**Background**

Injection moulders use small swing-arm robots to lift the runner (sprue) out of the mould. After the arm swings clear, the gripper must turn a quarter turn so that the runner falls into the chute. A builder of these robots needs an air-driven 90 degree wrist for new arms, and will also sell it as a spare for older ones.

**Goals**

- Turn 90° in 0.3 s, throttled, with a 1 kg payload on the axis (radius of gyration 25 mm).
- Give 0.70 N·m at 5 bar, as runners drag on the chute.
- Have no rotary free play at either end position while air is on. Each end must adjust by 5° either way.
- Weigh at most 0.65 kg and fit within 130 × 55 × 90 mm, output included.
- Work six times a minute, out and back, over two shifts. Seals must be renewable with hand tools.
- Cost at most €45 to make, at 3,000 a year.

**Constraints**

- Air: filtered, 5 bar normally, 10 bar at most, proof at 1.5 times that. The host supplies the valve and two M5 throttles with 3 mm of thread.
- Surroundings: 5 to 50 °C, oily dust, no electrical supply at the wrist.
- Output: the gripper's split clamp has a 10 mm nominal bore and needs 15 mm of shaft, square to the mounting face.
- Mounting: the arm's block, 50 mm long and 20 mm high, sits under the wrist. Two M5 screws hold it, one from each end, on a line 12 mm above the mounting face that crosses the output axis.
- Knocks: 250 N sideways at the shaft's tip, and 5 g on the payload when the arm stops.
- Maker: a pneumatics firm with machining, gear cutting, grinding, press and assembly shops. Its suppliers cast, forge, extrude, mould plastics and rubber, sinter, heat-treat and plate.

---

## What the quarter turn asks for

The payload's inertia is 1 × 0.025² = 0.000625 kg·m². Sped up for half of the 0.3 s and slowed for the rest, it needs 0.000625 × 70 rad/s² = 0.04 N·m. The 0.70 N·m for dragging runners therefore sizes the drive.

The landing sizes the stops. If the payload speeds up all the way, it lands at 10.5 rad/s with ½ × 0.000625 × 10.5² = 34 mJ, while the air still pushes. The other loads are 250 N across the shaft's tip and 1 × 5 × 9.81 = 49 N along it.

## Turning without free play

| Option | Size for 0.70 N·m at 5 bar | Verdict |
|---|---|---|
| Vane on the shaft | 28 mm chamber, 20 mm long | Compact, but the vane seal has corners that leak and needs its own tool; stops must be added |
| One rack, stopped in its own cylinder | 16 mm bore | Fewest parts, but tooth play stays at the output and the stop screws need air seals |
| Two driven racks | two 12 mm bores | Balanced, but two bores to hone, four cups, and stops under pressure |
| One driven rack and one stop rack | 16 mm and 12 mm bores | Chosen |

In the chosen layout, air pushes the drive rack, the rack turns the pinion, and the pinion pushes the stop rack on to a screw. Both meshes are loaded at each end. The 0.08 mm of play in a mesh, 0.6° at 8 mm radius, is taken up there. Only one bore is sealed, which serves the cost aim.

## Bore, pinion and length

I allow 13% for seal and tooth losses. A 16 mm bore gives 0.5 × 201 × 0.87 = 87 N, and at 8 mm radius 0.70 N·m. A 12 mm bore would give 0.39 N·m.

The pinion has module 1 and 16 teeth, so 90° is exactly four teeth and 12.57 mm of stroke. Sixteen teeth at 20° would be slightly undercut; a profile shift of +0.3 prevents that. The tips are 18.6 mm across and pass through a 22 mm bearing pocket, so the shaft goes in complete from below and the housing needs no split.

That pocket cuts into the air bore up to 8.9 mm either side of the shaft. The cups sit at least 25 mm from the rack's middle and come no nearer to the shaft than 18.7 mm at the set stroke. With a 3.5 mm groove and a 2 mm lip outside that, the rack is 61 mm long. With 12.57 mm of stroke and 2.2 mm spare at each end, the body is 78 mm.

## Stopping 34 mJ

Each end of the stop rack carries a steel striker on a 4 mm polyurethane pad. I estimate the pad at 800 N/mm, still to be tested. At 10 bar it gives about 0.6 mm and the blow is 470 N. I size stops, teeth and bearings for 1,200 N.

The stop screws are M5, threaded straight into 3 mm steel end plates. At 1,200 N the thread carries about 1,200 / 35 mm² = 34 MPa in shear. One turn moves an end position by 5.7°. Aluminium plates would save weight but wear sooner where screws are reset.

## Shaft and bearings

Both racks push the pinion the same way at a stop: 1,200 + 175 N at 10 bar. Their separating forces partly cancel, leaving (1,200 − 175) × tan 20° = 373 N. Each bearing gets √(1,375² + 373²) / 2 = 712 N, against a static rating of 1,270 N for a 6900.

The bearings stand 28 mm apart, centre to centre, with the pinion midway. A 250 N knock acts 22.5 mm above the upper bearing's centre: 5.6 N·m, or 57 MPa in the 10 mm journal.

The upper bearing lies under a shoulder, which takes the payload's pull. A retaining ring and a chosen shim hold the lower one. Each bearing has one pressed ring and one sliding ring, so no press force passes through the balls.

| Wrist axis | Needed | Given |
|---|---|---|
| Torque at 5 bar | 0.70 N·m | 0.70 N·m, calculated |
| Mean rack speed | 42 mm/s | set by the host's throttles |
| Bearing, normal landing at 10 bar | 330 N | 1,270 N static |
| Bearing, overload | 712 N | 1,270 N static |

## Making 3,000 a year

| Piece | Material | Process | What it asks of the shape |
|---|---|---|---|
| Body | aluminium 6063-T6 | extruded, sawn, milled, air bore honed, hard anodised | one section along the length, with both bores and a core hollow |
| End plate, 2 | steel DC01 | blanked, tapped, nickel plated | flat, symmetric about the bores' plane |
| Pinion shaft | 42CrMo4 | turned, knurled, hobbed, hardened, ground | undercuts beside the pinion for the wheel |
| Drive rack | C45 | turned, toothed, teeth induction hardened, nickel plated | round grooves, one flat |
| Stop rack | C45 | turned, toothed, teeth hardened, ground | flat right through |
| Buffer pad, 2 | TPU | injection moulded | straight pull |
| Striker, 2; spacer, 2 | 11SMnPb30 | turned from bar | plain round forms |

Die casting the body would need a dearer tool and risks pores in the air bore. Milling it from solid wastes metal and time. Extrusion forms both bores and the legs' outline in one die, and the cutters open the arch for the arm's block. Aluminium also keeps the largest piece light.

The air bore's outer wall is 3 mm, but only 1.0 mm remains beside the seal counterbore. At 15 bar that sees 1.5 × 20 / (2 × 1.0) = 15 MPa.

## Bought parts and air

Bought parts are two shielded 6900 C3 bearings, a shim, a retaining ring, two nitrile cups 16 × 10 × 3, two split acetal guide rings, two O-rings 17 × 1.5, and standard screws, nuts and washers. The guide rings take the teeth's side thrust, 175 × tan 20° = 64 N at 10 bar, and keep steel off the honed bore.

The host's throttles screw into one M5 port in each end plate. The ports stay still, so the tubes do not flex with the wrist. There are no cables.

## Getting it together in time

1. Press the upper bearing in first; it cannot pass the racks.
2. Slide in the drive rack with its rings and right cup. Push it out at the left, fit the other cup and draw it back, so that no lip crosses the pocket.
3. Slide in the stop rack with its pads and strikers.
4. Hold both racks with setting keys, 2.2 mm deep. Push the shaft up with its spacers and lower bearing. Pointed tooth ends help it find the gaps. The racks' depths below one end face must add up to 17 mm; one tooth wrong shows as 3.1 mm.
5. Fit the shim and ring, then the O-rings, plates and stop screws. Set 90° at working pressure, venting before each turn of a screw.

To renew the cups, take off the plates and turn the shaft. A cup groove clears the body 14 mm from mid-stroke, with the pinion still in mesh, so timing is kept.

## Check against the brief

| Target | Verdict |
|---|---|
| 90° in 0.3 s with 1 kg | to be tested; torque is ample for the payload alone, which needs 0.04 of the 0.70 N·m |
| 0.70 N·m at 5 bar | not shown: the calculation has no margin and guesses the losses; to be measured, and the bore must grow if they pass 13% |
| No rotary free play at the ends | met under air, as both meshes are loaded |
| 5° adjustment either way | met in travel: almost 23° inward, about 10° outward; past about 4.5° outward, a 1,200 N overload can bring the drive rack on to the plate, so the last half degree needs a slightly longer body or a stiffer pad |
| 0.65 kg | met on an estimate of 0.55 kg |
| 130 × 55 × 90 mm | met: 114.4 × 46 × 79.5 mm with both stops 10° out |
| Duty over two shifts | to be tested, cups and pads first |
| Seals renewed with hand tools | access met; stretching the 10 mm cups over the 15.6 mm lips to be tested |
| €45 | not costed; served by the extrusion, one sealed bore, one plate for both ends and standard seals and bearings |
| 10 bar, proof at 15 bar | to be tested on every unit |
| 5 to 50 °C, oily dust | to be tested |
| Clamp, block and throttles | met: 16.5 mm of shaft, arch 53 mm long and 22.5 mm high, M5 threads; the shaft's squareness to the soles still needs a tolerance; clamp slip to be tested |
| 250 N knock | met in the shaft (57 MPa, far below the 750 MPa yield of 42CrMo4 bar quenched and tempered at this size, even with the knurl's notches) and upper bearing (250 × 50.5 / 28 = 451 N of 1,270 N); hold of the two M5 mounting screws to be tested |
| 5 g on the payload | met along the shaft: 49 N, taken by the shoulder or the retaining ring, against 0.25 × 1,270 = 318 N for the bearing; sideways, with the gripper's overhang, to be tested |

Trade-offs that I accept, and points still open:

- **Throttles are essential.** An open stroke at 5 bar brings 87 N × 12.57 mm = 1.1 J, and I estimate a blow of 1.4 to 2 kN. That is above the 1,200 N case and stays open: the ports need a fixed restriction, or the stops, teeth and bearings must be shown to bear the blow.
- **The pads are springy.** At 5 bar they rest 87 / 800 = 0.11 mm squeezed, or 0.8° at the shaft, so the ends shift with pressure.
- **Nothing holds the wrist without air.** Vented, it turns by hand.
- **The end plate's bending** at 1,200 N is too high by a rough sum. A 17 mm strip between the near screws, less the M5 hole, sees 1,200 × 22 / 4 / 18 mm³ = 370 MPa, and DC01 yields at 280 MPa or less. The plate must be thicker or of stronger steel, then tested.
- **The contact stress on the teeth**, which I estimate at 1,190 MPa, is still to be tested.

design.py (build123d, millimetres) builds the pieces and their assembly, and ends with product, the parts list, where each made piece names the folder of its shop programs. Its other words: bodies: what moves as one, the first standing still; joins: how the copies of a body hold; joints: a tree, each at 0 in the pose drawn; flexible: thin and springy; stops: copies that meet at the end of a range; couples: gears, screws, belts and cables; order: each copy with the way it comes from, and how far; show: about six seconds of the product at work; part_of: the larger machine; yearly: how many are made in a year; spec: the ratings, loads, sizes and flows of such a product; drives: what moves each axis; tools: tool points with their payload.

FILE: design.py
"""Pneumatic 90 degree wrist for a sprue picker: one air-driven rack, one stop rack, one pinion shaft."""

from math import acos, cos, pi, radians, sin, tan

from build123d import *


# X runs along the body and Z up the shaft; the origin lies on the shaft's axis, at the soles of the legs.

# Case: the upper part of the extrusion, whose outline the end plates share
BODY_L = 78
BODY_H = 63
CASE_H = 40
CASE_W = 46
NEAR_Y = -20.5
NEAR_R = 7
BULGE_R = 25
BULGE_BLEND = 2.5
BORE_Z = BODY_H - CASE_H / 2
END_X = BODY_L / 2

# Legs, arch and channel
LEG_L = 12.5
LEG_W = 31.5
LEG_LEAN = 8
ARCH_L = BODY_L - 2 * LEG_L
ARCH_H = 22.5
ARCH_R = 4
CHANNEL_Y = -4.5
CHANNEL_MOUTH = 13
CHANNEL_ROOF = 12
CHANNEL_H = 8
CHANNEL_R = 0.8
DIE_R = 0.4
LEG_HOLE_Z = 12

# Grooves that the die draws along the body
GROOVE_R = 0.9
GROOVE_DEPTH = 0.35
TOP_GROOVES_Y = (-7.5, 9.5)
SIDE_GROOVE_Z = 48.5
LEG_GROOVE_PITCH = 5.4
LEG_GROOVES = 4

# Bores and core hollow
AIR_D = 16  # H8 once anodised
AIR_HONED_D = AIR_D + 0.04  # honed to Ra 0.2 for the cups; the hard anodising then closes it by 0.025
AIR_Y = 14.5
STOP_D = 12  # H8
STOP_Y = -12
BORE_LEAD = 0.4  # wider than the cups' free lips
BORE_LEAD_ANGLE = 30
BORE_LEAD_L = BORE_LEAD / tan(radians(BORE_LEAD_ANGLE))
HOLLOW_W = 7  # core hollow between the bores
HOLLOW_H = 21
HOLLOW_R = 1.5

# Static seal: O-ring 17 x 1.5 in a counterbore at each end of the air bore
ORING_BORE = 17
ORING_CORD = 1.5
GLAND_D = ORING_BORE + 2 * ORING_CORD
GLAND_DEPTH = 1.15

# Threads: (major diameter, pitch)
M4 = (4, 0.7)
M5 = (5, 0.8)  # also the air ports: a push-in fitting or exhaust throttle has about 3 of thread beyond its gasket, which the plate takes whole
THREAD_LEAD = 0.2
DRILL_POINT = 140

# End plates and their screws
PLATE_T = 3
PLATE_EDGE = 0.4
PLATE_HOLE = 4.5
NEAR_SCREWS = (-15, 22)  # y, and how far apart
FAR_SCREWS = (13, 27)
SCREW_SPOTS = [(y, BORE_Z + side * apart / 2) for y, apart in (NEAR_SCREWS, FAR_SCREWS) for side in (1, -1)]
PLATE_SPOTS = [(y, z - BORE_Z) for y, z in SCREW_SPOTS]
SCREW_L = 12
SCREW_TAP_DEPTH = 10
SCREW_DRILL_DEPTH = 12.5

# Gearing, 20 degree involute
MODULE = 1
TEETH = 16
SHIFT = 0.3
PRESSURE_ANGLE = 20
BACKLASH = 0.04  # off each member's teeth
GEAR_W = 13  # the pointed ends stay clear of where the racks bear
GEAR_EDGE = 0.5
POINTING_D = 3.6  # a countersink in each gap points the upper ends of the teeth, so that they find the racks' gaps
POINTING_ANGLE = 60
POINTING_DEPTH = POINTING_D / 2 / tan(radians(POINTING_ANGLE / 2))
SWING = 90
PITCH = pi * MODULE
PITCH_R = MODULE * TEETH / 2
RACK_LINE = PITCH_R + SHIFT * MODULE
TIP_R = RACK_LINE + MODULE
ROOT_R = RACK_LINE - 1.25 * MODULE
STROKE = radians(SWING) * PITCH_R

# Shielded bearings 6900 with clearance C3, their spacers, the shim and the retaining ring.
# Each bearing has one tight ring and one that slides, so that no press goes through its balls.
BEARING_BORE = 10
BEARING_D = 22  # pocket H7: the lower bearing slides in it
SEAT_D = BEARING_D - 0.01  # M7: the upper bearing stays in the body when the shaft is drawn
BEARING_W = 6
SPACER_D = 12.5
SPACER_BORE = 10.2
SPACER_L = 4.5
SPACER_EDGE = 0.2
UPPER_BEARING_Z = BORE_Z + GEAR_W / 2 + SPACER_L
LOWER_BEARING_Z = BORE_Z - GEAR_W / 2 - SPACER_L - BEARING_W
SHOULDER_Z = UPPER_BEARING_Z + BEARING_W
RELIEF_D = 19.5  # keeps the shoulder off the shield and the inner ring
RELIEF_H = 0.5
POCKET_LEAD = 0.5
OPENING_D = 13
SHIM_BORE = 16
SHIM_T = 0.5  # nominal; picked from 0.3 to 0.6 for 0.1 of end play
RING_TOP_Z = LOWER_BEARING_Z - SHIM_T
RING_T = 1
RING_GROOVE_D = 23  # DIN 472 for a 22 mm bore
RING_GROOVE_W = 1.1

# Pinion shaft
LOWER_JOURNAL_D = BEARING_BORE + 0.005  # k5, pressed
UPPER_JOURNAL_D = BEARING_BORE - 0.01  # g6, slides
KNURL_D = 9.9  # over the crests, which the wheels raise from a smaller blank, so that bearing and spacer pass over them
KNURL_TEETH = 24
KNURL_PITCH = 2.25  # along the axis; the grooves run at 30 degrees to it
KNURL_DEPTH = 0.3
KNURL_ROOT = 0.3  # width of a groove's floor, along the axis
KNURL_VEE = 100
KNURL_ROWS = 14  # a plain collar stands between the knurl and the top face
SHAFT_OUT = 16.5
SHAFT_EDGE = 0.5
SHAFT_FOOT_Z = LOWER_BEARING_Z - SHAFT_EDGE
SHAFT_TIP_Z = BODY_H + SHAFT_OUT
KNURL_Z = SHAFT_TIP_Z - KNURL_ROWS * KNURL_PITCH / 2
JOURNAL_LEAD = 0.3
UNDERCUT_D = 9.4  # run-out for the grinding wheel
UNDERCUT_W = 1.5

# Racks; both are as long, the stop rack over its strikers, and meet a plate 2.2 past the set stroke
RACK_L = 61
RACK_EDGE = 0.5
RACK_GAPS = 13  # enough to wind either cup out of the open body with the pinion in place

# Drive rack: from each end a lip, a cup, a land, a guide ring and a land; only the rings and cups touch the bore
PISTON_D = 15.6
PISTON_LIP = 2
PISTON_LAND = 1
CUP_BORE = 10
CUP_W = 3
CUP_GROOVE_W = 3.5
CUP_SPREAD = 0.25  # each free lip beyond the face that it seals on
GUIDE_BORE = 13
GUIDE_SEAT_D = GUIDE_BORE - 0.025  # h9 once plated
GUIDE_PLAY = 0.06  # on the diameter
GUIDE_W = 2.4
GUIDE_GROOVE_W = 2.5
CUP_HEEL_X = RACK_L / 2 - PISTON_LIP - CUP_GROOVE_W
GUIDE_X = CUP_HEEL_X - PISTON_LAND - GUIDE_GROOVE_W
RACK_FLAT_L = 2 * (GUIDE_X - PISTON_LAND)
SLOT_W = 1.6  # across each end, parallel to the teeth: the setting key clocks the rack by it
SLOT_DEPTH = 1.2

# Stop rack, with a buffer in each end: a steel striker on a polyurethane pad, 95 Shore A, of about 800 N/mm
STOP_RACK_PLAY = 0.08  # on the diameter
BUFFER_D = 9  # the pad has room to bulge in the stop bore
BUFFER_EDGE = 0.3
BUFFER_GRIP = 0.2  # on the diameter: the pad's spigot in its socket, and the striker's stem in the pad
PAD_T = 4
SPIGOT_L = 3.5
SOCKET_D = 5
SOCKET_DEPTH = 4
STRIKER_T = 2
STEM_D = 3
STEM_L = 5.5
STOP_RACK_L = RACK_L - 2 * (PAD_T + STRIKER_T)

# Stop screws, nuts and spring washers; one turn of a screw moves its end position by 5.7 degrees
STOP_SCREW_L = 14
STOP_HEAD_H = 5
STOP_HEAD_X = RACK_L / 2 + STROKE / 2 + STOP_SCREW_L
NUT_H = 4
NUT_AF = 8
WASHER_M4 = (4.1, 7, 1.2)  # bore, outside, thickness
WASHER_M5 = (5.1, 8.8, 1.6)

# Ratings
WORKING_BAR = 5
HIGHEST_BAR = 10
EFFICIENCY = 0.87
THRUST_PER_BAR = 0.1 * pi / 4 * AIR_D**2 * EFFICIENCY  # 87 N at 5 bar, which is 0.70 N m at the shaft
STROKE_SECONDS = 0.3
PAYLOAD_KG = 1
SWING_G = 5  # what the picker's arm makes of the payload when it stops
# The payload, 25 in radius of gyration, lands at twice its mean speed with 34 mJ; the pad gives 0.6 and makes 470 N of it at the highest pressure.
STOP_BLOW = 1200  # N: the overload that stops, teeth and bearings are sized for; 712 N on each bearing, whose C0 is 1270
HAND_KNOCK = 250  # N

UP = (Align.CENTER, Align.CENTER, Align.MIN)
DOWN = (Align.CENTER, Align.CENTER, Align.MAX)


def case_outline(square_below=False):
    """Flat near side, flat top and bottom, and one arc round the air bore; sketch x, y are Y, Z."""
    with BuildSketch() as outline:
        with Locations((NEAR_Y + CASE_W - BULGE_R, BORE_Z)):
            Circle(BULGE_R)
            Rectangle(CASE_W, CASE_H, align=(Align.MAX, Align.CENTER))
        with Locations((NEAR_Y, BORE_Z)):
            Rectangle(2 * CASE_W, CASE_H, align=(Align.MIN, Align.CENTER), mode=Mode.INTERSECT)
        for z in (BODY_H,) if square_below else (BODY_H, BODY_H - CASE_H):
            for end, radius in ((0, NEAR_R), (-1, BULGE_BLEND)):
                fillet(outline.vertices().filter_by_position(Axis.Y, z - 0.01, z + 0.01).sort_by(Axis.X)[end], radius)
    return outline.sketch


def body_section(air_d=AIR_HONED_D, stop_d=STOP_D):
    """The extruded section; the die leaves the two bores smaller, for the reamers."""
    far_sole = NEAR_Y + LEG_W
    case = case_outline(square_below=True)
    with BuildSketch() as section:
        add(case)
        Polygon(
            (NEAR_Y, 0),
            (CHANNEL_Y - CHANNEL_MOUTH / 2, 0),
            (CHANNEL_Y - CHANNEL_ROOF / 2, CHANNEL_H),
            (CHANNEL_Y + CHANNEL_ROOF / 2, CHANNEL_H),
            (CHANNEL_Y + CHANNEL_MOUTH / 2, 0),
            (far_sole, 0),
            (far_sole + BORE_Z * tan(radians(LEG_LEAN)), BORE_Z),
            (NEAR_Y, BORE_Z),
            align=None,
        )
        fillet(section.vertices().filter_by_position(Axis.Y, -0.01, 0.01), DIE_R)
        fillet(section.vertices().filter_by_position(Axis.Y, CHANNEL_H - 0.01, CHANNEL_H + 0.01), CHANNEL_R)
        fillet(section.vertices().filter_by_position(Axis.Y, ARCH_H, BORE_Z - CASE_H / 4).sort_by(Axis.X)[-1], CHANNEL_R)
        lift = GROOVE_R - GROOVE_DEPTH
        side_grooves = [SIDE_GROOVE_Z, *(LEG_GROOVE_PITCH * (k + 1) for k in range(LEG_GROOVES))]
        with Locations(*((y, BODY_H + lift) for y in TOP_GROOVES_Y), *((NEAR_Y - lift, z) for z in side_grooves)):
            Circle(GROOVE_R, mode=Mode.SUBTRACT)
        with Locations((AIR_Y, BORE_Z)):
            Circle(air_d / 2, mode=Mode.SUBTRACT)
        with Locations((STOP_Y, BORE_Z)):
            Circle(stop_d / 2, mode=Mode.SUBTRACT)
        with Locations((0, BORE_Z)):
            RectangleRounded(HOLLOW_W, HOLLOW_H, HOLLOW_R, mode=Mode.SUBTRACT)
    return section.sketch


def make_body():
    section = body_section()
    drill_r = (M4[0] - M4[1]) / 2
    with BuildPart() as body:
        with BuildSketch(Plane.YZ):
            add(section)
        extrude(amount=END_X, both=True)

        # The arch leaves a leg at each end
        with BuildSketch(Plane.XZ):
            RectangleRounded(ARCH_L, 2 * ARCH_H, ARCH_R)
        extrude(amount=CASE_W, both=True, mode=Mode.SUBTRACT)

        # Bearing pocket, from the arch up to the shoulder under the top face
        with BuildSketch(Plane.XZ):
            Polygon(
                (0, ARCH_H),
                (BEARING_D / 2 + POCKET_LEAD, ARCH_H),
                (BEARING_D / 2, ARCH_H + POCKET_LEAD),
                (BEARING_D / 2, UPPER_BEARING_Z),
                (SEAT_D / 2, UPPER_BEARING_Z),
                (SEAT_D / 2, SHOULDER_Z),
                (RELIEF_D / 2, SHOULDER_Z),
                (RELIEF_D / 2, SHOULDER_Z + RELIEF_H),
                (OPENING_D / 2, SHOULDER_Z + RELIEF_H),
                (OPENING_D / 2, BODY_H),
                (0, BODY_H),
                align=None,
            )
        revolve(axis=Axis.Z, mode=Mode.SUBTRACT)
        with Locations((0, 0, RING_TOP_Z)):
            Cylinder(RING_GROOVE_D / 2, RING_GROOVE_W, align=DOWN, mode=Mode.SUBTRACT)

        # Each end face: seal counterbore, lead-ins, four tapped holes for the plate and one through the legs
        for side in (1, -1):
            face = lambda y, z, depth=0: Plane((side * (END_X - depth), y, z), z_dir=(-side, 0, 0))
            with Locations(face(AIR_Y, BORE_Z)):
                Cylinder(GLAND_D / 2, GLAND_DEPTH, align=UP, mode=Mode.SUBTRACT)
            for place, d in ((face(AIR_Y, BORE_Z, GLAND_DEPTH), AIR_D), (face(STOP_Y, BORE_Z), STOP_D)):
                with Locations(place):
                    Cone(d / 2 + BORE_LEAD, d / 2, BORE_LEAD_L, align=UP, mode=Mode.SUBTRACT)
            with Locations(*(face(y, z) for y, z in SCREW_SPOTS)):
                Cylinder(M4[0] / 2, SCREW_TAP_DEPTH, align=UP, mode=Mode.SUBTRACT)
                Cylinder(drill_r, SCREW_DRILL_DEPTH, align=UP, mode=Mode.SUBTRACT)
                Cone(M4[0] / 2 + THREAD_LEAD, M4[0] / 2, THREAD_LEAD, align=UP, mode=Mode.SUBTRACT)
            with Locations(*(face(y, z, SCREW_DRILL_DEPTH) for y, z in SCREW_SPOTS)):
                Cone(drill_r, 0, drill_r / tan(radians(DRILL_POINT / 2)), align=UP, mode=Mode.SUBTRACT)
            with Locations(face(0, LEG_HOLE_Z)):
                Cylinder(M5[0] / 2, LEG_L, align=UP, mode=Mode.SUBTRACT)
                Cone(M5[0] / 2 + THREAD_LEAD, M5[0] / 2, THREAD_LEAD, align=UP, mode=Mode.SUBTRACT)
    return body.part


def make_end_plate():
    """Outer face on z = 0, bore axes on y = 0; it is symmetric about them, so that one piece serves both ends."""
    outline = case_outline()
    with BuildPart() as plate:
        with BuildSketch():
            with Locations((0, -BORE_Z)):
                add(outline)
        extrude(amount=PLATE_T)
        fillet(plate.edges().filter_by(Plane.XY), PLATE_EDGE)
        with Locations(*PLATE_SPOTS):
            Hole(PLATE_HOLE / 2)
        with Locations((AIR_Y, 0), (STOP_Y, 0)):  # air port and stop thread, M5 x 0.8
            Hole(M5[0] / 2)
    return plate.part


def pinion_section():
    """Involute teeth, one of them on +x."""
    alpha = radians(PRESSURE_ANGLE)
    base_r = PITCH_R * cos(alpha)
    involute = lambda angle: tan(angle) - angle
    thickness = PITCH / 2 + 2 * SHIFT * MODULE * tan(alpha) - BACKLASH
    half = lambda r: thickness / (2 * PITCH_R) + involute(alpha) - involute(acos(min(base_r / r, 1)))
    polar = lambda r, angle: (r * cos(angle), r * sin(angle))
    radii = [base_r + (TIP_R - base_r) * (k / 5) ** 1.5 for k in range(6)]
    with BuildSketch() as tooth:
        with BuildLine():
            for side in (1, -1):
                Spline(*(polar(r, side * half(r)) for r in radii))
                Line((0, 0), polar(base_r, side * half(base_r)))
            ThreePointArc(polar(TIP_R, half(TIP_R)), (TIP_R, 0), polar(TIP_R, -half(TIP_R)))
        make_face()
    with BuildSketch() as gear:
        Circle(ROOT_R)
        with PolarLocations(0, TEETH):
            add(tooth.sketch)
        fillet(gear.vertices().filter_by(lambda v: abs(Vector(v).length - ROOT_R) < 0.01), 0.3 * MODULE)
    return gear.sketch


def knurl_diamond():
    """What stands between two right-hand and two left-hand grooves, on +x."""
    root_r = KNURL_D / 2 - KNURL_DEPTH
    with BuildPart() as diamond:
        for rise in (-0.05, KNURL_DEPTH - 0.01):
            along = (KNURL_PITCH - KNURL_ROOT) / 2 - rise * tan(radians(KNURL_VEE / 2))
            across = along * 2 * pi * (root_r + rise) / (KNURL_TEETH * KNURL_PITCH)
            with BuildSketch(Plane.YZ.offset(root_r + rise)):
                Polygon((across, 0), (0, along), (-across, 0), (0, -along), align=None)
        loft(ruled=True)
    return diamond.part


def make_pinion_shaft():
    teeth, diamond = pinion_section(), knurl_diamond()
    with BuildPart() as shaft:
        # Pinion
        with Locations((0, 0, BORE_Z)):
            Cylinder(TIP_R, GEAR_W)
        chamfer(shaft.edges().filter_by(GeomType.CIRCLE), GEAR_EDGE)
        with BuildSketch(Plane.XY.offset(BORE_Z)):
            add(teeth)
        extrude(amount=GEAR_W, both=True, mode=Mode.INTERSECT)
        with Locations((0, 0, BORE_Z + GEAR_W / 2)):
            with PolarLocations(RACK_LINE, TEETH, 180 / TEETH):
                Cone(0, POINTING_D / 2, POINTING_DEPTH, align=DOWN, mode=Mode.SUBTRACT)

        # Journals, each behind an undercut at the pinion
        with Locations((0, 0, BORE_Z)):
            Cylinder(UNDERCUT_D / 2, GEAR_W + 2 * UNDERCUT_W)
        for side, d, end_z, lead in ((-1, LOWER_JOURNAL_D, SHAFT_FOOT_Z, SHAFT_EDGE), (1, UPPER_JOURNAL_D, KNURL_Z, JOURNAL_LEAD)):
            start_z = BORE_Z + side * (GEAR_W / 2 + UNDERCUT_W)
            with BuildSketch(Plane.XY.offset(start_z)):
                Circle(d / 2)
            extrude(amount=end_z - start_z)
            chamfer(shaft.edges().filter_by(GeomType.CIRCLE).sort_by(Axis.Z, reverse=side > 0)[0], lead)

        # Output end, 10 mm nominal: diamond knurl for the gripper's split clamp
        with Locations((0, 0, KNURL_Z)):
            Cylinder(KNURL_D / 2 - KNURL_DEPTH, SHAFT_TIP_Z - KNURL_Z, align=UP)
        with Locations(*(Location((0, 0, SHAFT_TIP_Z - row * KNURL_PITCH / 2), row * 180 / KNURL_TEETH) for row in range(1, KNURL_ROWS))):
            with PolarLocations(0, KNURL_TEETH):
                add(diamond, clean=False)
    return shaft.part


def rack_gaps(pitch_line, flat_l):
    """What is cut from a bar along x to give it a flat and teeth that point to +y."""
    slope = tan(radians(PRESSURE_ANGLE))
    tip, root = pitch_line + MODULE, pitch_line - 1.25 * MODULE
    half = lambda y: (PITCH / 2 + BACKLASH) / 2 + (y - pitch_line) * slope
    with BuildSketch() as gaps:
        with GridLocations(PITCH, 0, RACK_GAPS, 1):
            Polygon((-half(root), root), (half(root), root), (half(tip), tip), (-half(tip), tip), align=None)
        with Locations((0, tip)):
            Rectangle(flat_l, AIR_D / 2, align=(Align.CENTER, Align.MIN))
    return gaps.sketch


def make_drive_rack():
    # Piston and rack in one, with grooves for a cup and a guide ring at each end
    gaps = rack_gaps(AIR_Y - RACK_LINE, RACK_FLAT_L)
    with BuildPart() as rack:
        Cylinder(PISTON_D / 2, RACK_L, rotation=(0, 90, 0))
        chamfer(rack.edges().filter_by(GeomType.CIRCLE), RACK_EDGE)
        for side in (1, -1):
            for x, floor_d, width in ((CUP_HEEL_X, CUP_BORE, CUP_GROOVE_W), (GUIDE_X, GUIDE_SEAT_D, GUIDE_GROOVE_W)):
                with BuildSketch(Plane.YZ.offset(side * x)):
                    Circle(AIR_D / 2)
                    Circle(floor_d / 2, mode=Mode.SUBTRACT)
                extrude(amount=side * width, mode=Mode.SUBTRACT)
        extrude(gaps, amount=AIR_D / 2, both=True, mode=Mode.SUBTRACT)
        with GridLocations(RACK_L, 0, 2, 1):
            Box(2 * SLOT_DEPTH, SLOT_W, AIR_D, mode=Mode.SUBTRACT)
    return rack.part


def make_stop_rack():
    # Its flat runs through: it vents the bore, and the setting key clocks the rack by it
    gaps = rack_gaps(-STOP_Y - RACK_LINE, RACK_L)
    with BuildPart() as rack:
        Cylinder((STOP_D - STOP_RACK_PLAY) / 2, STOP_RACK_L, rotation=(0, 90, 0))
        chamfer(rack.edges().filter_by(GeomType.CIRCLE), RACK_EDGE)
        extrude(gaps, amount=STOP_D / 2, both=True, mode=Mode.SUBTRACT)

        # A socket in each end for the pad
        for side in (1, -1):
            face = lambda depth: Plane((side * (STOP_RACK_L / 2 - depth), 0, 0), z_dir=(-side, 0, 0))
            with Locations(face(0)):
                Cylinder(SOCKET_D / 2, SOCKET_DEPTH, align=UP, mode=Mode.SUBTRACT)
                Cone(SOCKET_D / 2 + BUFFER_EDGE, SOCKET_D / 2, BUFFER_EDGE, align=UP, mode=Mode.SUBTRACT)
            with Locations(face(SOCKET_DEPTH)):
                Cone(SOCKET_D / 2, 0, SOCKET_D / 2 / tan(radians(DRILL_POINT / 2)), align=UP, mode=Mode.SUBTRACT)
    return rack.part


def make_buffer_pad():
    # Seat on z = 0; the spigot holds it in the stop rack
    with BuildPart() as pad:
        Cylinder(BUFFER_D / 2, PAD_T, align=UP)
        Cylinder((SOCKET_D + BUFFER_GRIP) / 2, SPIGOT_L, align=DOWN)
        chamfer(pad.edges().filter_by(GeomType.CIRCLE).sort_by(Axis.Z)[0], BUFFER_EDGE)
        Hole((STEM_D - BUFFER_GRIP) / 2)
    return pad.part


def make_striker():
    # Spreads the stop screw's tip over the pad; its head lies on z = 0
    with BuildPart() as striker:
        Cylinder(BUFFER_D / 2, STRIKER_T, align=UP)
        Cylinder(STEM_D / 2, STEM_L, align=DOWN)
        chamfer(striker.edges().filter_by(GeomType.CIRCLE).filter_by(lambda edge: edge.radius > STEM_D or edge.center().Z < -STEM_L / 2), BUFFER_EDGE)
    return striker.part


def make_spacer():
    # Between the pinion and a bearing's inner ring
    with BuildPart() as spacer:
        Cylinder(SPACER_D / 2, SPACER_L, align=UP)
        Hole(SPACER_BORE / 2)
        chamfer(spacer.edges().filter_by(GeomType.CIRCLE), SPACER_EDGE)
    return spacer.part


def make_bearing_inner_ring():
    # Ball bearing 6900
    land_d, corner = 13.8, 0.3
    with BuildPart() as ring:
        Cylinder(land_d / 2, BEARING_W, align=UP)
        Hole(BEARING_BORE / 2)
        chamfer(ring.edges().filter_by(GeomType.CIRCLE).group_by(SortBy.RADIUS)[0], corner)
    return ring.part


def make_bearing_outer_ring():
    # With its two shields, which lie a little below the faces
    shield_bore, shield_d, sunk, corner = 14, 19, 0.3, 0.3
    with BuildPart() as ring:
        Cylinder(BEARING_D / 2, BEARING_W, align=UP)
        chamfer(ring.edges().filter_by(GeomType.CIRCLE), corner)
        Hole(shield_bore / 2)
        with Locations((0, 0, 0), (0, 0, BEARING_W - sunk)):
            Cylinder(shield_d / 2, sunk, align=UP, mode=Mode.SUBTRACT)
    return ring.part


def make_shim():
    # DIN 988: sets the end play, and keeps the retaining ring's lugs off the turning inner ring
    with BuildPart() as shim:
        Cylinder(BEARING_D / 2, SHIM_T, align=UP)
        Hole(SHIM_BORE / 2)
    return shim.part


def make_retaining_ring():
    # DIN 472 22 x 1, as it lies in its groove
    back, offset, gap = 2.5, 0.5, 40
    lug_d, lug_angle, eye_d = 4.2, 26, 2
    with BuildPart() as ring:
        with BuildSketch():
            Circle(RING_GROOVE_D / 2)
            with Locations((offset, 0)):
                Circle(RING_GROOVE_D / 2 - back + offset, mode=Mode.SUBTRACT)
            Polygon((0, 0), *((RING_GROOVE_D, side * RING_GROOVE_D * tan(radians(gap / 2))) for side in (-1, 1)), align=None, mode=Mode.SUBTRACT)
            with PolarLocations((RING_GROOVE_D - lug_d) / 2 - 0.05, 2, -lug_angle, 4 * lug_angle):
                Circle(lug_d / 2)
                Circle(eye_d / 2, mode=Mode.SUBTRACT)
        extrude(amount=RING_T)
    return ring.part


def make_cup_seal():
    # Heel on z = 0, lips up, in their free shape
    inner, outer, heel, lip, web = CUP_BORE / 2, AIR_D / 2, 0.15, 0.7, 1.3
    with BuildPart() as cup:
        with BuildSketch(Plane.XZ):
            Polygon(
                (inner, 0),
                (outer - heel, 0),
                (outer - heel, web),
                (outer + CUP_SPREAD, CUP_W),
                (outer + CUP_SPREAD - lip, CUP_W),
                (outer - heel - lip - CUP_SPREAD, web),
                (inner + lip + CUP_SPREAD, web),
                (inner - CUP_SPREAD + lip, CUP_W),
                (inner - CUP_SPREAD, CUP_W),
                (inner, web),
                align=None,
            )
        revolve(axis=Axis.Z)
    return cup.part


def make_guide_ring():
    # Split, so that it springs into its groove; it takes the side thrust of the teeth
    split = 1
    with BuildPart() as ring:
        Cylinder((AIR_D - GUIDE_PLAY) / 2, GUIDE_W)
        Hole(GUIDE_BORE / 2)
        Box(split, AIR_D, GUIDE_W, align=(Align.CENTER, Align.MIN, Align.CENTER), mode=Mode.SUBTRACT)
    return ring.part


def make_o_ring():
    # Squeezed by a quarter under the end plate
    with BuildPart() as ring:
        Torus((ORING_BORE + ORING_CORD) / 2, ORING_CORD / 2)
    return ring.part


def make_plate_screw():
    head_d, head_h, rim, crown_d, dome_r = 7.6, 2.2, 0.5, 3.6, 3.6
    key, socket, point = 2.5, 1.5, 0.45
    with BuildPart() as screw:
        with BuildSketch(Plane.XZ):
            with BuildLine():
                Polyline((crown_d / 2, head_h), (0, head_h), (0, -SCREW_L), (M4[0] / 2, -SCREW_L), (M4[0] / 2, 0), (head_d / 2, 0), (head_d / 2, rim))
                RadiusArc((crown_d / 2, head_h), (head_d / 2, rim), dome_r)
            make_face()
        revolve(axis=Axis.Z)
        chamfer(screw.edges().filter_by(GeomType.CIRCLE).sort_by(Axis.Z)[0], point)
        with BuildSketch(Plane.XY.offset(head_h)):
            RegularPolygon(key / 2, 6, major_radius=False)
        extrude(amount=-socket, mode=Mode.SUBTRACT)
    return screw.part


def make_stop_screw():
    """ISO 4762 cap screw with a straight knurl on its head."""
    head_d, edge, key, socket, point = 8.5, 0.5, 4, 2.75, 0.6
    flutes, flute_r, flute_depth, plain = 36, 0.7, 0.07, 0.8
    with BuildPart() as screw:
        Cylinder(head_d / 2, STOP_HEAD_H, align=UP)
        fillet(screw.edges().filter_by(GeomType.CIRCLE).sort_by(Axis.Z)[-1], edge)
        Cylinder(M5[0] / 2, STOP_SCREW_L, align=DOWN)
        chamfer(screw.edges().filter_by(GeomType.CIRCLE).sort_by(Axis.Z)[0], point)
        with BuildSketch(Plane.XY.offset(STOP_HEAD_H)):
            RegularPolygon(key / 2, 6, major_radius=False)
        extrude(amount=-socket, mode=Mode.SUBTRACT)
        with BuildSketch(Plane.XY.offset(plain)):
            with PolarLocations(head_d / 2 + flute_r - flute_depth, flutes, 180 / flutes):
                Circle(flute_r)
        extrude(amount=STOP_HEAD_H, mode=Mode.SUBTRACT)
    return screw.part


def make_lock_nut():
    """DIN 934, corners on y."""
    with BuildPart() as nut:
        with BuildSketch():
            RegularPolygon(NUT_AF / 2, 6, major_radius=False, rotation=30)
        extrude(amount=NUT_H)
        with BuildSketch(Plane.XZ):
            rise = NUT_AF / 8 * tan(radians(30))
            Polygon((M5[0] / 2, 0), (NUT_AF / 2 - 0.1, 0), (NUT_AF * 5 / 8, rise), (NUT_AF * 5 / 8, NUT_H - rise), (NUT_AF / 2 - 0.1, NUT_H), (M5[0] / 2, NUT_H), align=None)
        revolve(axis=Axis.Z, mode=Mode.INTERSECT)
    return nut.part


def spring_washer(bore, outside, thickness):
    """DIN 7980, pressed flat."""
    slit, edge = 0.4, 0.2
    with BuildPart() as washer:
        Cylinder(outside / 2, thickness, align=UP)
        fillet(washer.edges().filter_by(GeomType.CIRCLE), edge)
        Hole(bore / 2)
        Box(outside, slit, thickness, align=(Align.MIN, Align.CENTER, Align.MIN), mode=Mode.SUBTRACT)
    return washer.part


def make_plate_washer():
    return spring_washer(*WASHER_M4)


def make_stop_washer():
    return spring_washer(*WASHER_M5)


def outward(side, x, y, z=BORE_Z):
    """A place at the left (-1) or right (1) end, x from the middle, with its z pointing out of that end."""
    return Plane((side * x, y, z), x_dir=(0, 1, 0), z_dir=(side, 0, 0)).location


ENDS = (-1, 1)
PLATE_FACE = END_X + PLATE_T

if __name__ == "__main__":
    body, end_plate, pinion_shaft, drive_rack, stop_rack, spacer = make_body(), make_end_plate(), make_pinion_shaft(), make_drive_rack(), make_stop_rack(), make_spacer()
    inner_ring, outer_ring, shim, retaining_ring = make_bearing_inner_ring(), make_bearing_outer_ring(), make_shim(), make_retaining_ring()
    cup_seal, guide_ring, o_ring, buffer_pad, striker = make_cup_seal(), make_guide_ring(), make_o_ring(), make_buffer_pad(), make_striker()
    plate_screw, plate_washer, stop_screw, stop_washer, lock_nut = make_plate_screw(), make_plate_washer(), make_stop_screw(), make_stop_washer(), make_lock_nut()

    assembly = Compound(children=[
        Location((0, 0, 0)) * body,  # Body-1
        *[outward(side, PLATE_FACE, 0) * Rot(180, 0, 0) * end_plate for side in ENDS],  # End plate
        Location((0, 0, 0)) * pinion_shaft,  # Pinion shaft-1
        Location((STROKE / 2, AIR_Y, BORE_Z), (180, 0, 0)) * drive_rack,  # Drive rack-1
        Location((-STROKE / 2, STOP_Y, BORE_Z)) * stop_rack,  # Stop rack-1
        *[Location((0, 0, z)) * spacer for z in (UPPER_BEARING_Z - SPACER_L, LOWER_BEARING_Z + BEARING_W)],  # Spacer
        *[Location((0, 0, z)) * inner_ring for z in (UPPER_BEARING_Z, LOWER_BEARING_Z)],  # Bearing inner ring
        *[Location((0, 0, z)) * outer_ring for z in (UPPER_BEARING_Z, LOWER_BEARING_Z)],  # Bearing outer ring
        Location((0, 0, RING_TOP_Z)) * shim,  # Shim-1
        Location((0, 0, RING_TOP_Z - RING_T)) * retaining_ring,  # Retaining ring-1
        *[Location((STROKE / 2, 0, 0)) * outward(side, CUP_HEEL_X, AIR_Y) * cup_seal for side in ENDS],  # Cup seal
        *[Location((STROKE / 2, 0, 0)) * outward(side, GUIDE_X + GUIDE_GROOVE_W / 2, AIR_Y) * guide_ring for side in ENDS],  # Guide ring
        *[Location((-STROKE / 2, 0, 0)) * outward(side, STOP_RACK_L / 2, STOP_Y) * buffer_pad for side in ENDS],  # Buffer pad
        *[Location((-STROKE / 2, 0, 0)) * outward(side, STOP_RACK_L / 2 + PAD_T, STOP_Y) * striker for side in ENDS],  # Striker
        *[outward(side, END_X - GLAND_DEPTH / 2, AIR_Y) * o_ring for side in ENDS],  # O-ring
        *[outward(side, PLATE_FACE, y, z) * plate_washer for side in ENDS for y, z in SCREW_SPOTS],  # Plate washer
        *[outward(side, PLATE_FACE + WASHER_M4[2], y, z) * plate_screw for side in ENDS for y, z in SCREW_SPOTS],  # Plate screw
        *[outward(side, PLATE_FACE, STOP_Y) * stop_washer for side in ENDS],  # Stop washer
        *[outward(side, PLATE_FACE + WASHER_M5[2], STOP_Y) * lock_nut for side in ENDS],  # Lock nut
        *[outward(side, STOP_HEAD_X, STOP_Y) * stop_screw for side in ENDS],  # Stop screw
    ])


def female(thread, start, end):
    return {"male": False, "d": thread[0], "pitch": thread[1], "from": start, "to": end}


def stop_setting(n, side, name):
    """An end position is set by hand, with the air off: slacken the nut, turn the screw, lock the nut."""
    thread = {"type": "screw", "pitch": M5[1], "at": [side * PLATE_FACE, STOP_Y, BORE_Z], "axis": [side, 0, 0], "holds_by": [f"Lock nut-{n}", f"Stop washer-{n}"]}
    to_head = (STOP_HEAD_X - PLATE_FACE - WASHER_M5[2] - NUT_H) / M5[1] * 360
    to_free = STOP_SCREW_L / M5[1] * 360
    return [
        {"name": f"{name} stop", "on": "housing", "moves": f"{name} stop", **thread, "range": [-to_head, to_free], "comes_out": True, "after": {f"{name} nut": to_head, "piston": STROKE / 2}},
        {"name": f"{name} nut", "on": f"{name} stop", "moves": f"{name} nut", **thread, "range": [0, to_head]},
    ]


def close_end(n, side):
    """The steps that shut one end and set its stop."""
    way, four = [side, 0, 0], range(4 * n - 3, 4 * n + 1)
    return [
        {"put": [f"O-ring-{n}"], "from": way, "travel": 10},
        {"put": [f"End plate-{n}"], "from": way, "travel": 15},
        *({"group": f"screw {k}", "steps": [{"put": [f"Plate screw-{k}"]}, {"put": [f"Plate washer-{k}"], "from": [-side, 0, 0], "travel": 15}]} for k in four),
        *({"put": [f"@screw {k}"], "from": way, "travel": 20} for k in four),
        {"group": f"stop {n}", "steps": [
            {"put": [f"Stop screw-{n}"]},
            {"put": [f"Lock nut-{n}"], "from": [-side, 0, 0], "travel": 20},
            {"put": [f"Stop washer-{n}"], "from": [-side, 0, 0], "travel": 20},
        ]},
        {"put": [f"@stop {n}"], "from": way, "travel": 20},
    ]


product = {
    "name": "Pneumatic 90 degree wrist for a sprue picker",
    "yearly": 3000,
    "part_of": "sprue picker",
    "pieces": {
        "Body": {"folder": "body", "material": "aluminium 6063-T6", "finish": "#c8c5ca satin anodised aluminium"},
        "End plate": {"folder": "end_plate", "material": "steel DC01", "finish": "#eeecf2 bright nickel", "threads": [female(M5, [y, 0, 0], [y, 0, PLATE_T]) for y in (AIR_Y, STOP_Y)]},
        "Pinion shaft": {"folder": "pinion_shaft", "material": "alloy steel 42CrMo4", "finish": "blackened steel"},
        "Drive rack": {"folder": "drive_rack", "material": "steel C45", "finish": "nickel"},
        "Stop rack": {"folder": "stop_rack", "material": "steel C45", "finish": "blackened steel"},
        "Spacer": {"folder": "spacer", "material": "free-cutting steel 11SMnPb30", "finish": "blackened steel"},
        "Buffer pad": {"folder": "buffer_pad", "material": "TPU", "finish": "#d9a441 plastic"},
        "Striker": {"folder": "striker", "material": "free-cutting steel 11SMnPb30", "finish": "blackened steel"},
        "Bearing inner ring": {"bought": "ball bearing 6900-2Z/C3 10x22x6", "material": "steel", "finish": "steel", "grams": 3},
        "Bearing outer ring": {"bought": "ball bearing 6900-2Z/C3 10x22x6", "material": "steel", "finish": "steel", "grams": 7},
        "Shim": {"bought": "shim ring DIN 988 16x22x0.5", "material": "steel", "finish": "steel", "grams": 0.7},
        "Retaining ring": {"bought": "internal retaining ring DIN 472 22x1", "material": "spring steel", "finish": "blackened steel", "flexible": True, "grams": 1.1},
        "Guide ring": {"bought": "split piston guide ring 16x13x2.4 POM", "material": "acetal (POM)", "finish": "white plastic", "flexible": True, "grams": 0.2},
        "Cup seal": {"bought": "pneumatic U-cup piston seal 16x10x3 NBR", "material": "rubber NBR", "finish": "black rubber", "grams": 0.3},
        "O-ring": {"bought": "ORING 17x1.5", "material": "rubber NBR"},
        "Plate washer": {"bought": "spring washer DIN 7980 M4", "material": "spring steel", "finish": "zinc steel", "grams": 0.2},
        "Plate screw": {"bought": "ISO7380 M4x12", "finish": "#e6e3e4 bright nickel"},
        "Stop washer": {"bought": "spring washer DIN 7980 M5", "material": "spring steel", "finish": "zinc steel", "grams": 0.5},
        "Lock nut": {"bought": "hexagon nut DIN 934 M5", "material": "steel", "finish": "#e6e3e4 bright nickel", "grams": 1.2, "threads": [female(M5, [0, 0, 0], [0, 0, NUT_H])]},
        "Stop screw": {"bought": "ISO4762 M5x14", "finish": "#e6e3e4 bright nickel"},
    },
    "bodies": {
        "housing": ["Body-1"],
        "shaft": ["Pinion shaft-1", "Spacer-1", "Spacer-2", "Bearing inner ring-1", "Bearing inner ring-2"],
        "piston": ["Drive rack-1", "Cup seal-1", "Cup seal-2", "Guide ring-1", "Guide ring-2"],
        "stop rack": ["Stop rack-1", "Buffer pad-1", "Buffer pad-2", "Striker-1", "Striker-2"],
        "left stop": ["Stop screw-1"],
        "left nut": ["Lock nut-1"],
        "right stop": ["Stop screw-2"],
        "right nut": ["Lock nut-2"],
    },
    "joins": [
        ["Bearing inner ring-2", "Pinion shaft-1", "press"],
        ["Bearing outer ring-1", "Body-1", "press"],
        ["Retaining ring-1", "Body-1", "snap"],
        *([f"Guide ring-{n}", "Drive rack-1", "snap"] for n in (1, 2)),
        *([f"Buffer pad-{n}", "Stop rack-1", "press"] for n in (1, 2)),
        *([f"Striker-{n}", f"Buffer pad-{n}", "press"] for n in (1, 2)),
    ],
    "joints": [
        {"name": "wrist", "type": "hinge", "on": "housing", "moves": "shaft", "at": [0, 0, BORE_Z], "axis": [0, 0, 1], "range": [0, SWING]},
        {"name": "piston", "type": "slide", "on": "housing", "moves": "piston", "at": [0, AIR_Y, BORE_Z], "axis": [-1, 0, 0], "range": [0, STROKE]},
        {"name": "stop rack", "type": "slide", "on": "housing", "moves": "stop rack", "at": [0, STOP_Y, BORE_Z], "axis": [1, 0, 0], "range": [0, STROKE]},
        *stop_setting(1, -1, "left"),
        *stop_setting(2, 1, "right"),
    ],
    "couples": [
        {"follows": "wrist", "drive": "piston", "ratio": SWING / STROKE, "between": ["Pinion shaft-1", "Drive rack-1"]},
        {"follows": "stop rack", "drive": "wrist", "ratio": STROKE / SWING, "between": ["Stop rack-1", "Pinion shaft-1"]},
    ],
    "stops": [
        {"joint": "wrist", "at": 0, "between": ["Striker-1", "Stop screw-1"]},
        {"joint": "wrist", "at": SWING, "between": ["Striker-2", "Stop screw-2"]},
    ],
    # Supply: filtered air at 5 bar, 10 at most, from the host's 5/2 valve through exhaust throttles to the two M5 ports.
    # The right port turns the wrist out and the left one turns it back. There is no electric part; the stop button is the host's.
    "drives": [{"joint": "piston", "by": ["Body-1", "Drive rack-1"], "rated": round(WORKING_BAR * THRUST_PER_BAR), "peak": round(HIGHEST_BAR * THRUST_PER_BAR), "speed": round(STROKE / STROKE_SECONDS), "brake": False}],
    "tools": [{"on": "Pinion shaft-1", "at": [0, 0, SHAFT_TIP_Z], "payload_kg": PAYLOAD_KG}],
    "order": [
        {"put": ["Body-1"]},
        # Pressed by its outer ring; it goes in first, as it cannot pass the racks
        {"put": ["Bearing outer ring-1", "Bearing inner ring-1"], "from": [0, 0, -1], "travel": 65},
        # Both bores, cups, guide rings, teeth and the upper journal get lithium grease with 3% MoS2, NLGI 2, good from -10 to 80 C
        {"group": "piston", "steps": [
            {"put": ["Drive rack-1"]},
            {"put": ["Guide ring-1"], "from": [-1, 0, 0], "travel": 12},
            {"put": ["Guide ring-2"], "from": [1, 0, 0], "travel": 12},
            {"put": ["Cup seal-2"], "from": [1, 0, 0], "travel": 10},
        ]},
        {"put": ["@piston"], "from": [1, 0, 0], "travel": 70},
        # The piston is pushed 5.5 out of the left end to take this cup and drawn back, so that both enter heel first and no lip crosses the pocket
        {"put": ["Cup seal-1"], "from": [-1, 0, 0], "travel": 25},
        {"group": "stop rack", "steps": [
            {"put": ["Stop rack-1"]},
            *({"put": [f"{piece}-{n}"], "from": [side, 0, 0], "travel": 10} for n, side in enumerate(ENDS, 1) for piece in ("Buffer pad", "Striker")),
        ]},
        {"put": ["@stop rack"], "from": [-1, 0, 0], "travel": 70},
        # Timing: a setting key on each end face holds the nearer rack 2.2 deep, teeth toward the shaft, by the drive rack's slot and the stop rack's flat.
        # The spindle then slides in by hand force. In mesh, the depths of the two racks below one end face add up to 17; a tooth off shows as 3.1 more or less.
        {"group": "spindle", "steps": [
            {"put": ["Pinion shaft-1"]},
            {"put": ["Spacer-1"], "from": [0, 0, 1], "travel": 35},
            {"put": ["Spacer-2"], "from": [0, 0, -1], "travel": 15},
            {"put": ["Bearing inner ring-2", "Bearing outer ring-2"], "from": [0, 0, -1], "travel": 10},
        ]},
        {"put": ["@spindle"], "from": [0, 0, -1], "travel": 85},
        {"put": ["Shim-1"], "from": [0, 0, -1], "travel": 30},
        {"put": ["Retaining ring-1"], "from": [0, 0, -1], "travel": 30},
        *close_end(1, -1),
        *close_end(2, 1),
    ],
    "show": [
        {"move": {"piston": STROKE}, "seconds": 1},
        {"move": {"piston": STROKE}, "seconds": 0.5},
        {"move": {"piston": 0}, "seconds": 1},
        {"move": {"piston": 0}, "seconds": 0.5},
        {"move": {"piston": STROKE}, "seconds": 1},
        {"move": {"piston": STROKE}, "seconds": 0.5},
        {"move": {"piston": 0}, "seconds": 1},
    ],
    "spec": {
        "size": [2 * (STOP_HEAD_X + STOP_HEAD_H), CASE_W, SHAFT_TIP_Z],
        "grams": 550,
        "work": [{"drive": "piston", "by": "fluid", "out": "wrist", "travel": SWING, "newtons": WORKING_BAR * THRUST_PER_BAR * PITCH_R, "rated": WORKING_BAR * THRUST_PER_BAR / EFFICIENCY}],
        "loads": [
            {"in": "Body-1", "bar": 1.5 * HIGHEST_BAR},
            {"joint": "wrist", "newton_metres": STOP_BLOW * PITCH_R / 1000},
            {"on": "Pinion shaft-1", "newtons": STOP_BLOW + HIGHEST_BAR * THRUST_PER_BAR, "way": [1, 0, 0], "at": [0, -PITCH_R, BORE_Z]},
            {"on": "Pinion shaft-1", "newtons": HAND_KNOCK, "way": [0, 1, 0], "at": [0, 0, SHAFT_TIP_Z]},
            {"on": "Pinion shaft-1", "newtons": SWING_G * 9.81 * PAYLOAD_KG, "way": [0, 0, 1], "at": [0, 0, SHAFT_TIP_Z]},
            {"on": "Stop screw-1", "newtons": STOP_BLOW, "way": [-1, 0, 0]},
            {"on": "Stop screw-2", "newtons": STOP_BLOW, "way": [1, 0, 0]},
        ],
        "mates": [["End plate-1", "M5"], ["End plate-2", "M5"], ["Body-1", "M5"]],
        "flows": [{"of": "air", "bar": HIGHEST_BAR, "in": [side * (PLATE_FACE - 0.5), AIR_Y, BORE_Z], "out": [side * (END_X - 2), AIR_Y, BORE_Z], "bore": 2.5} for side in ENDS],
    },
}
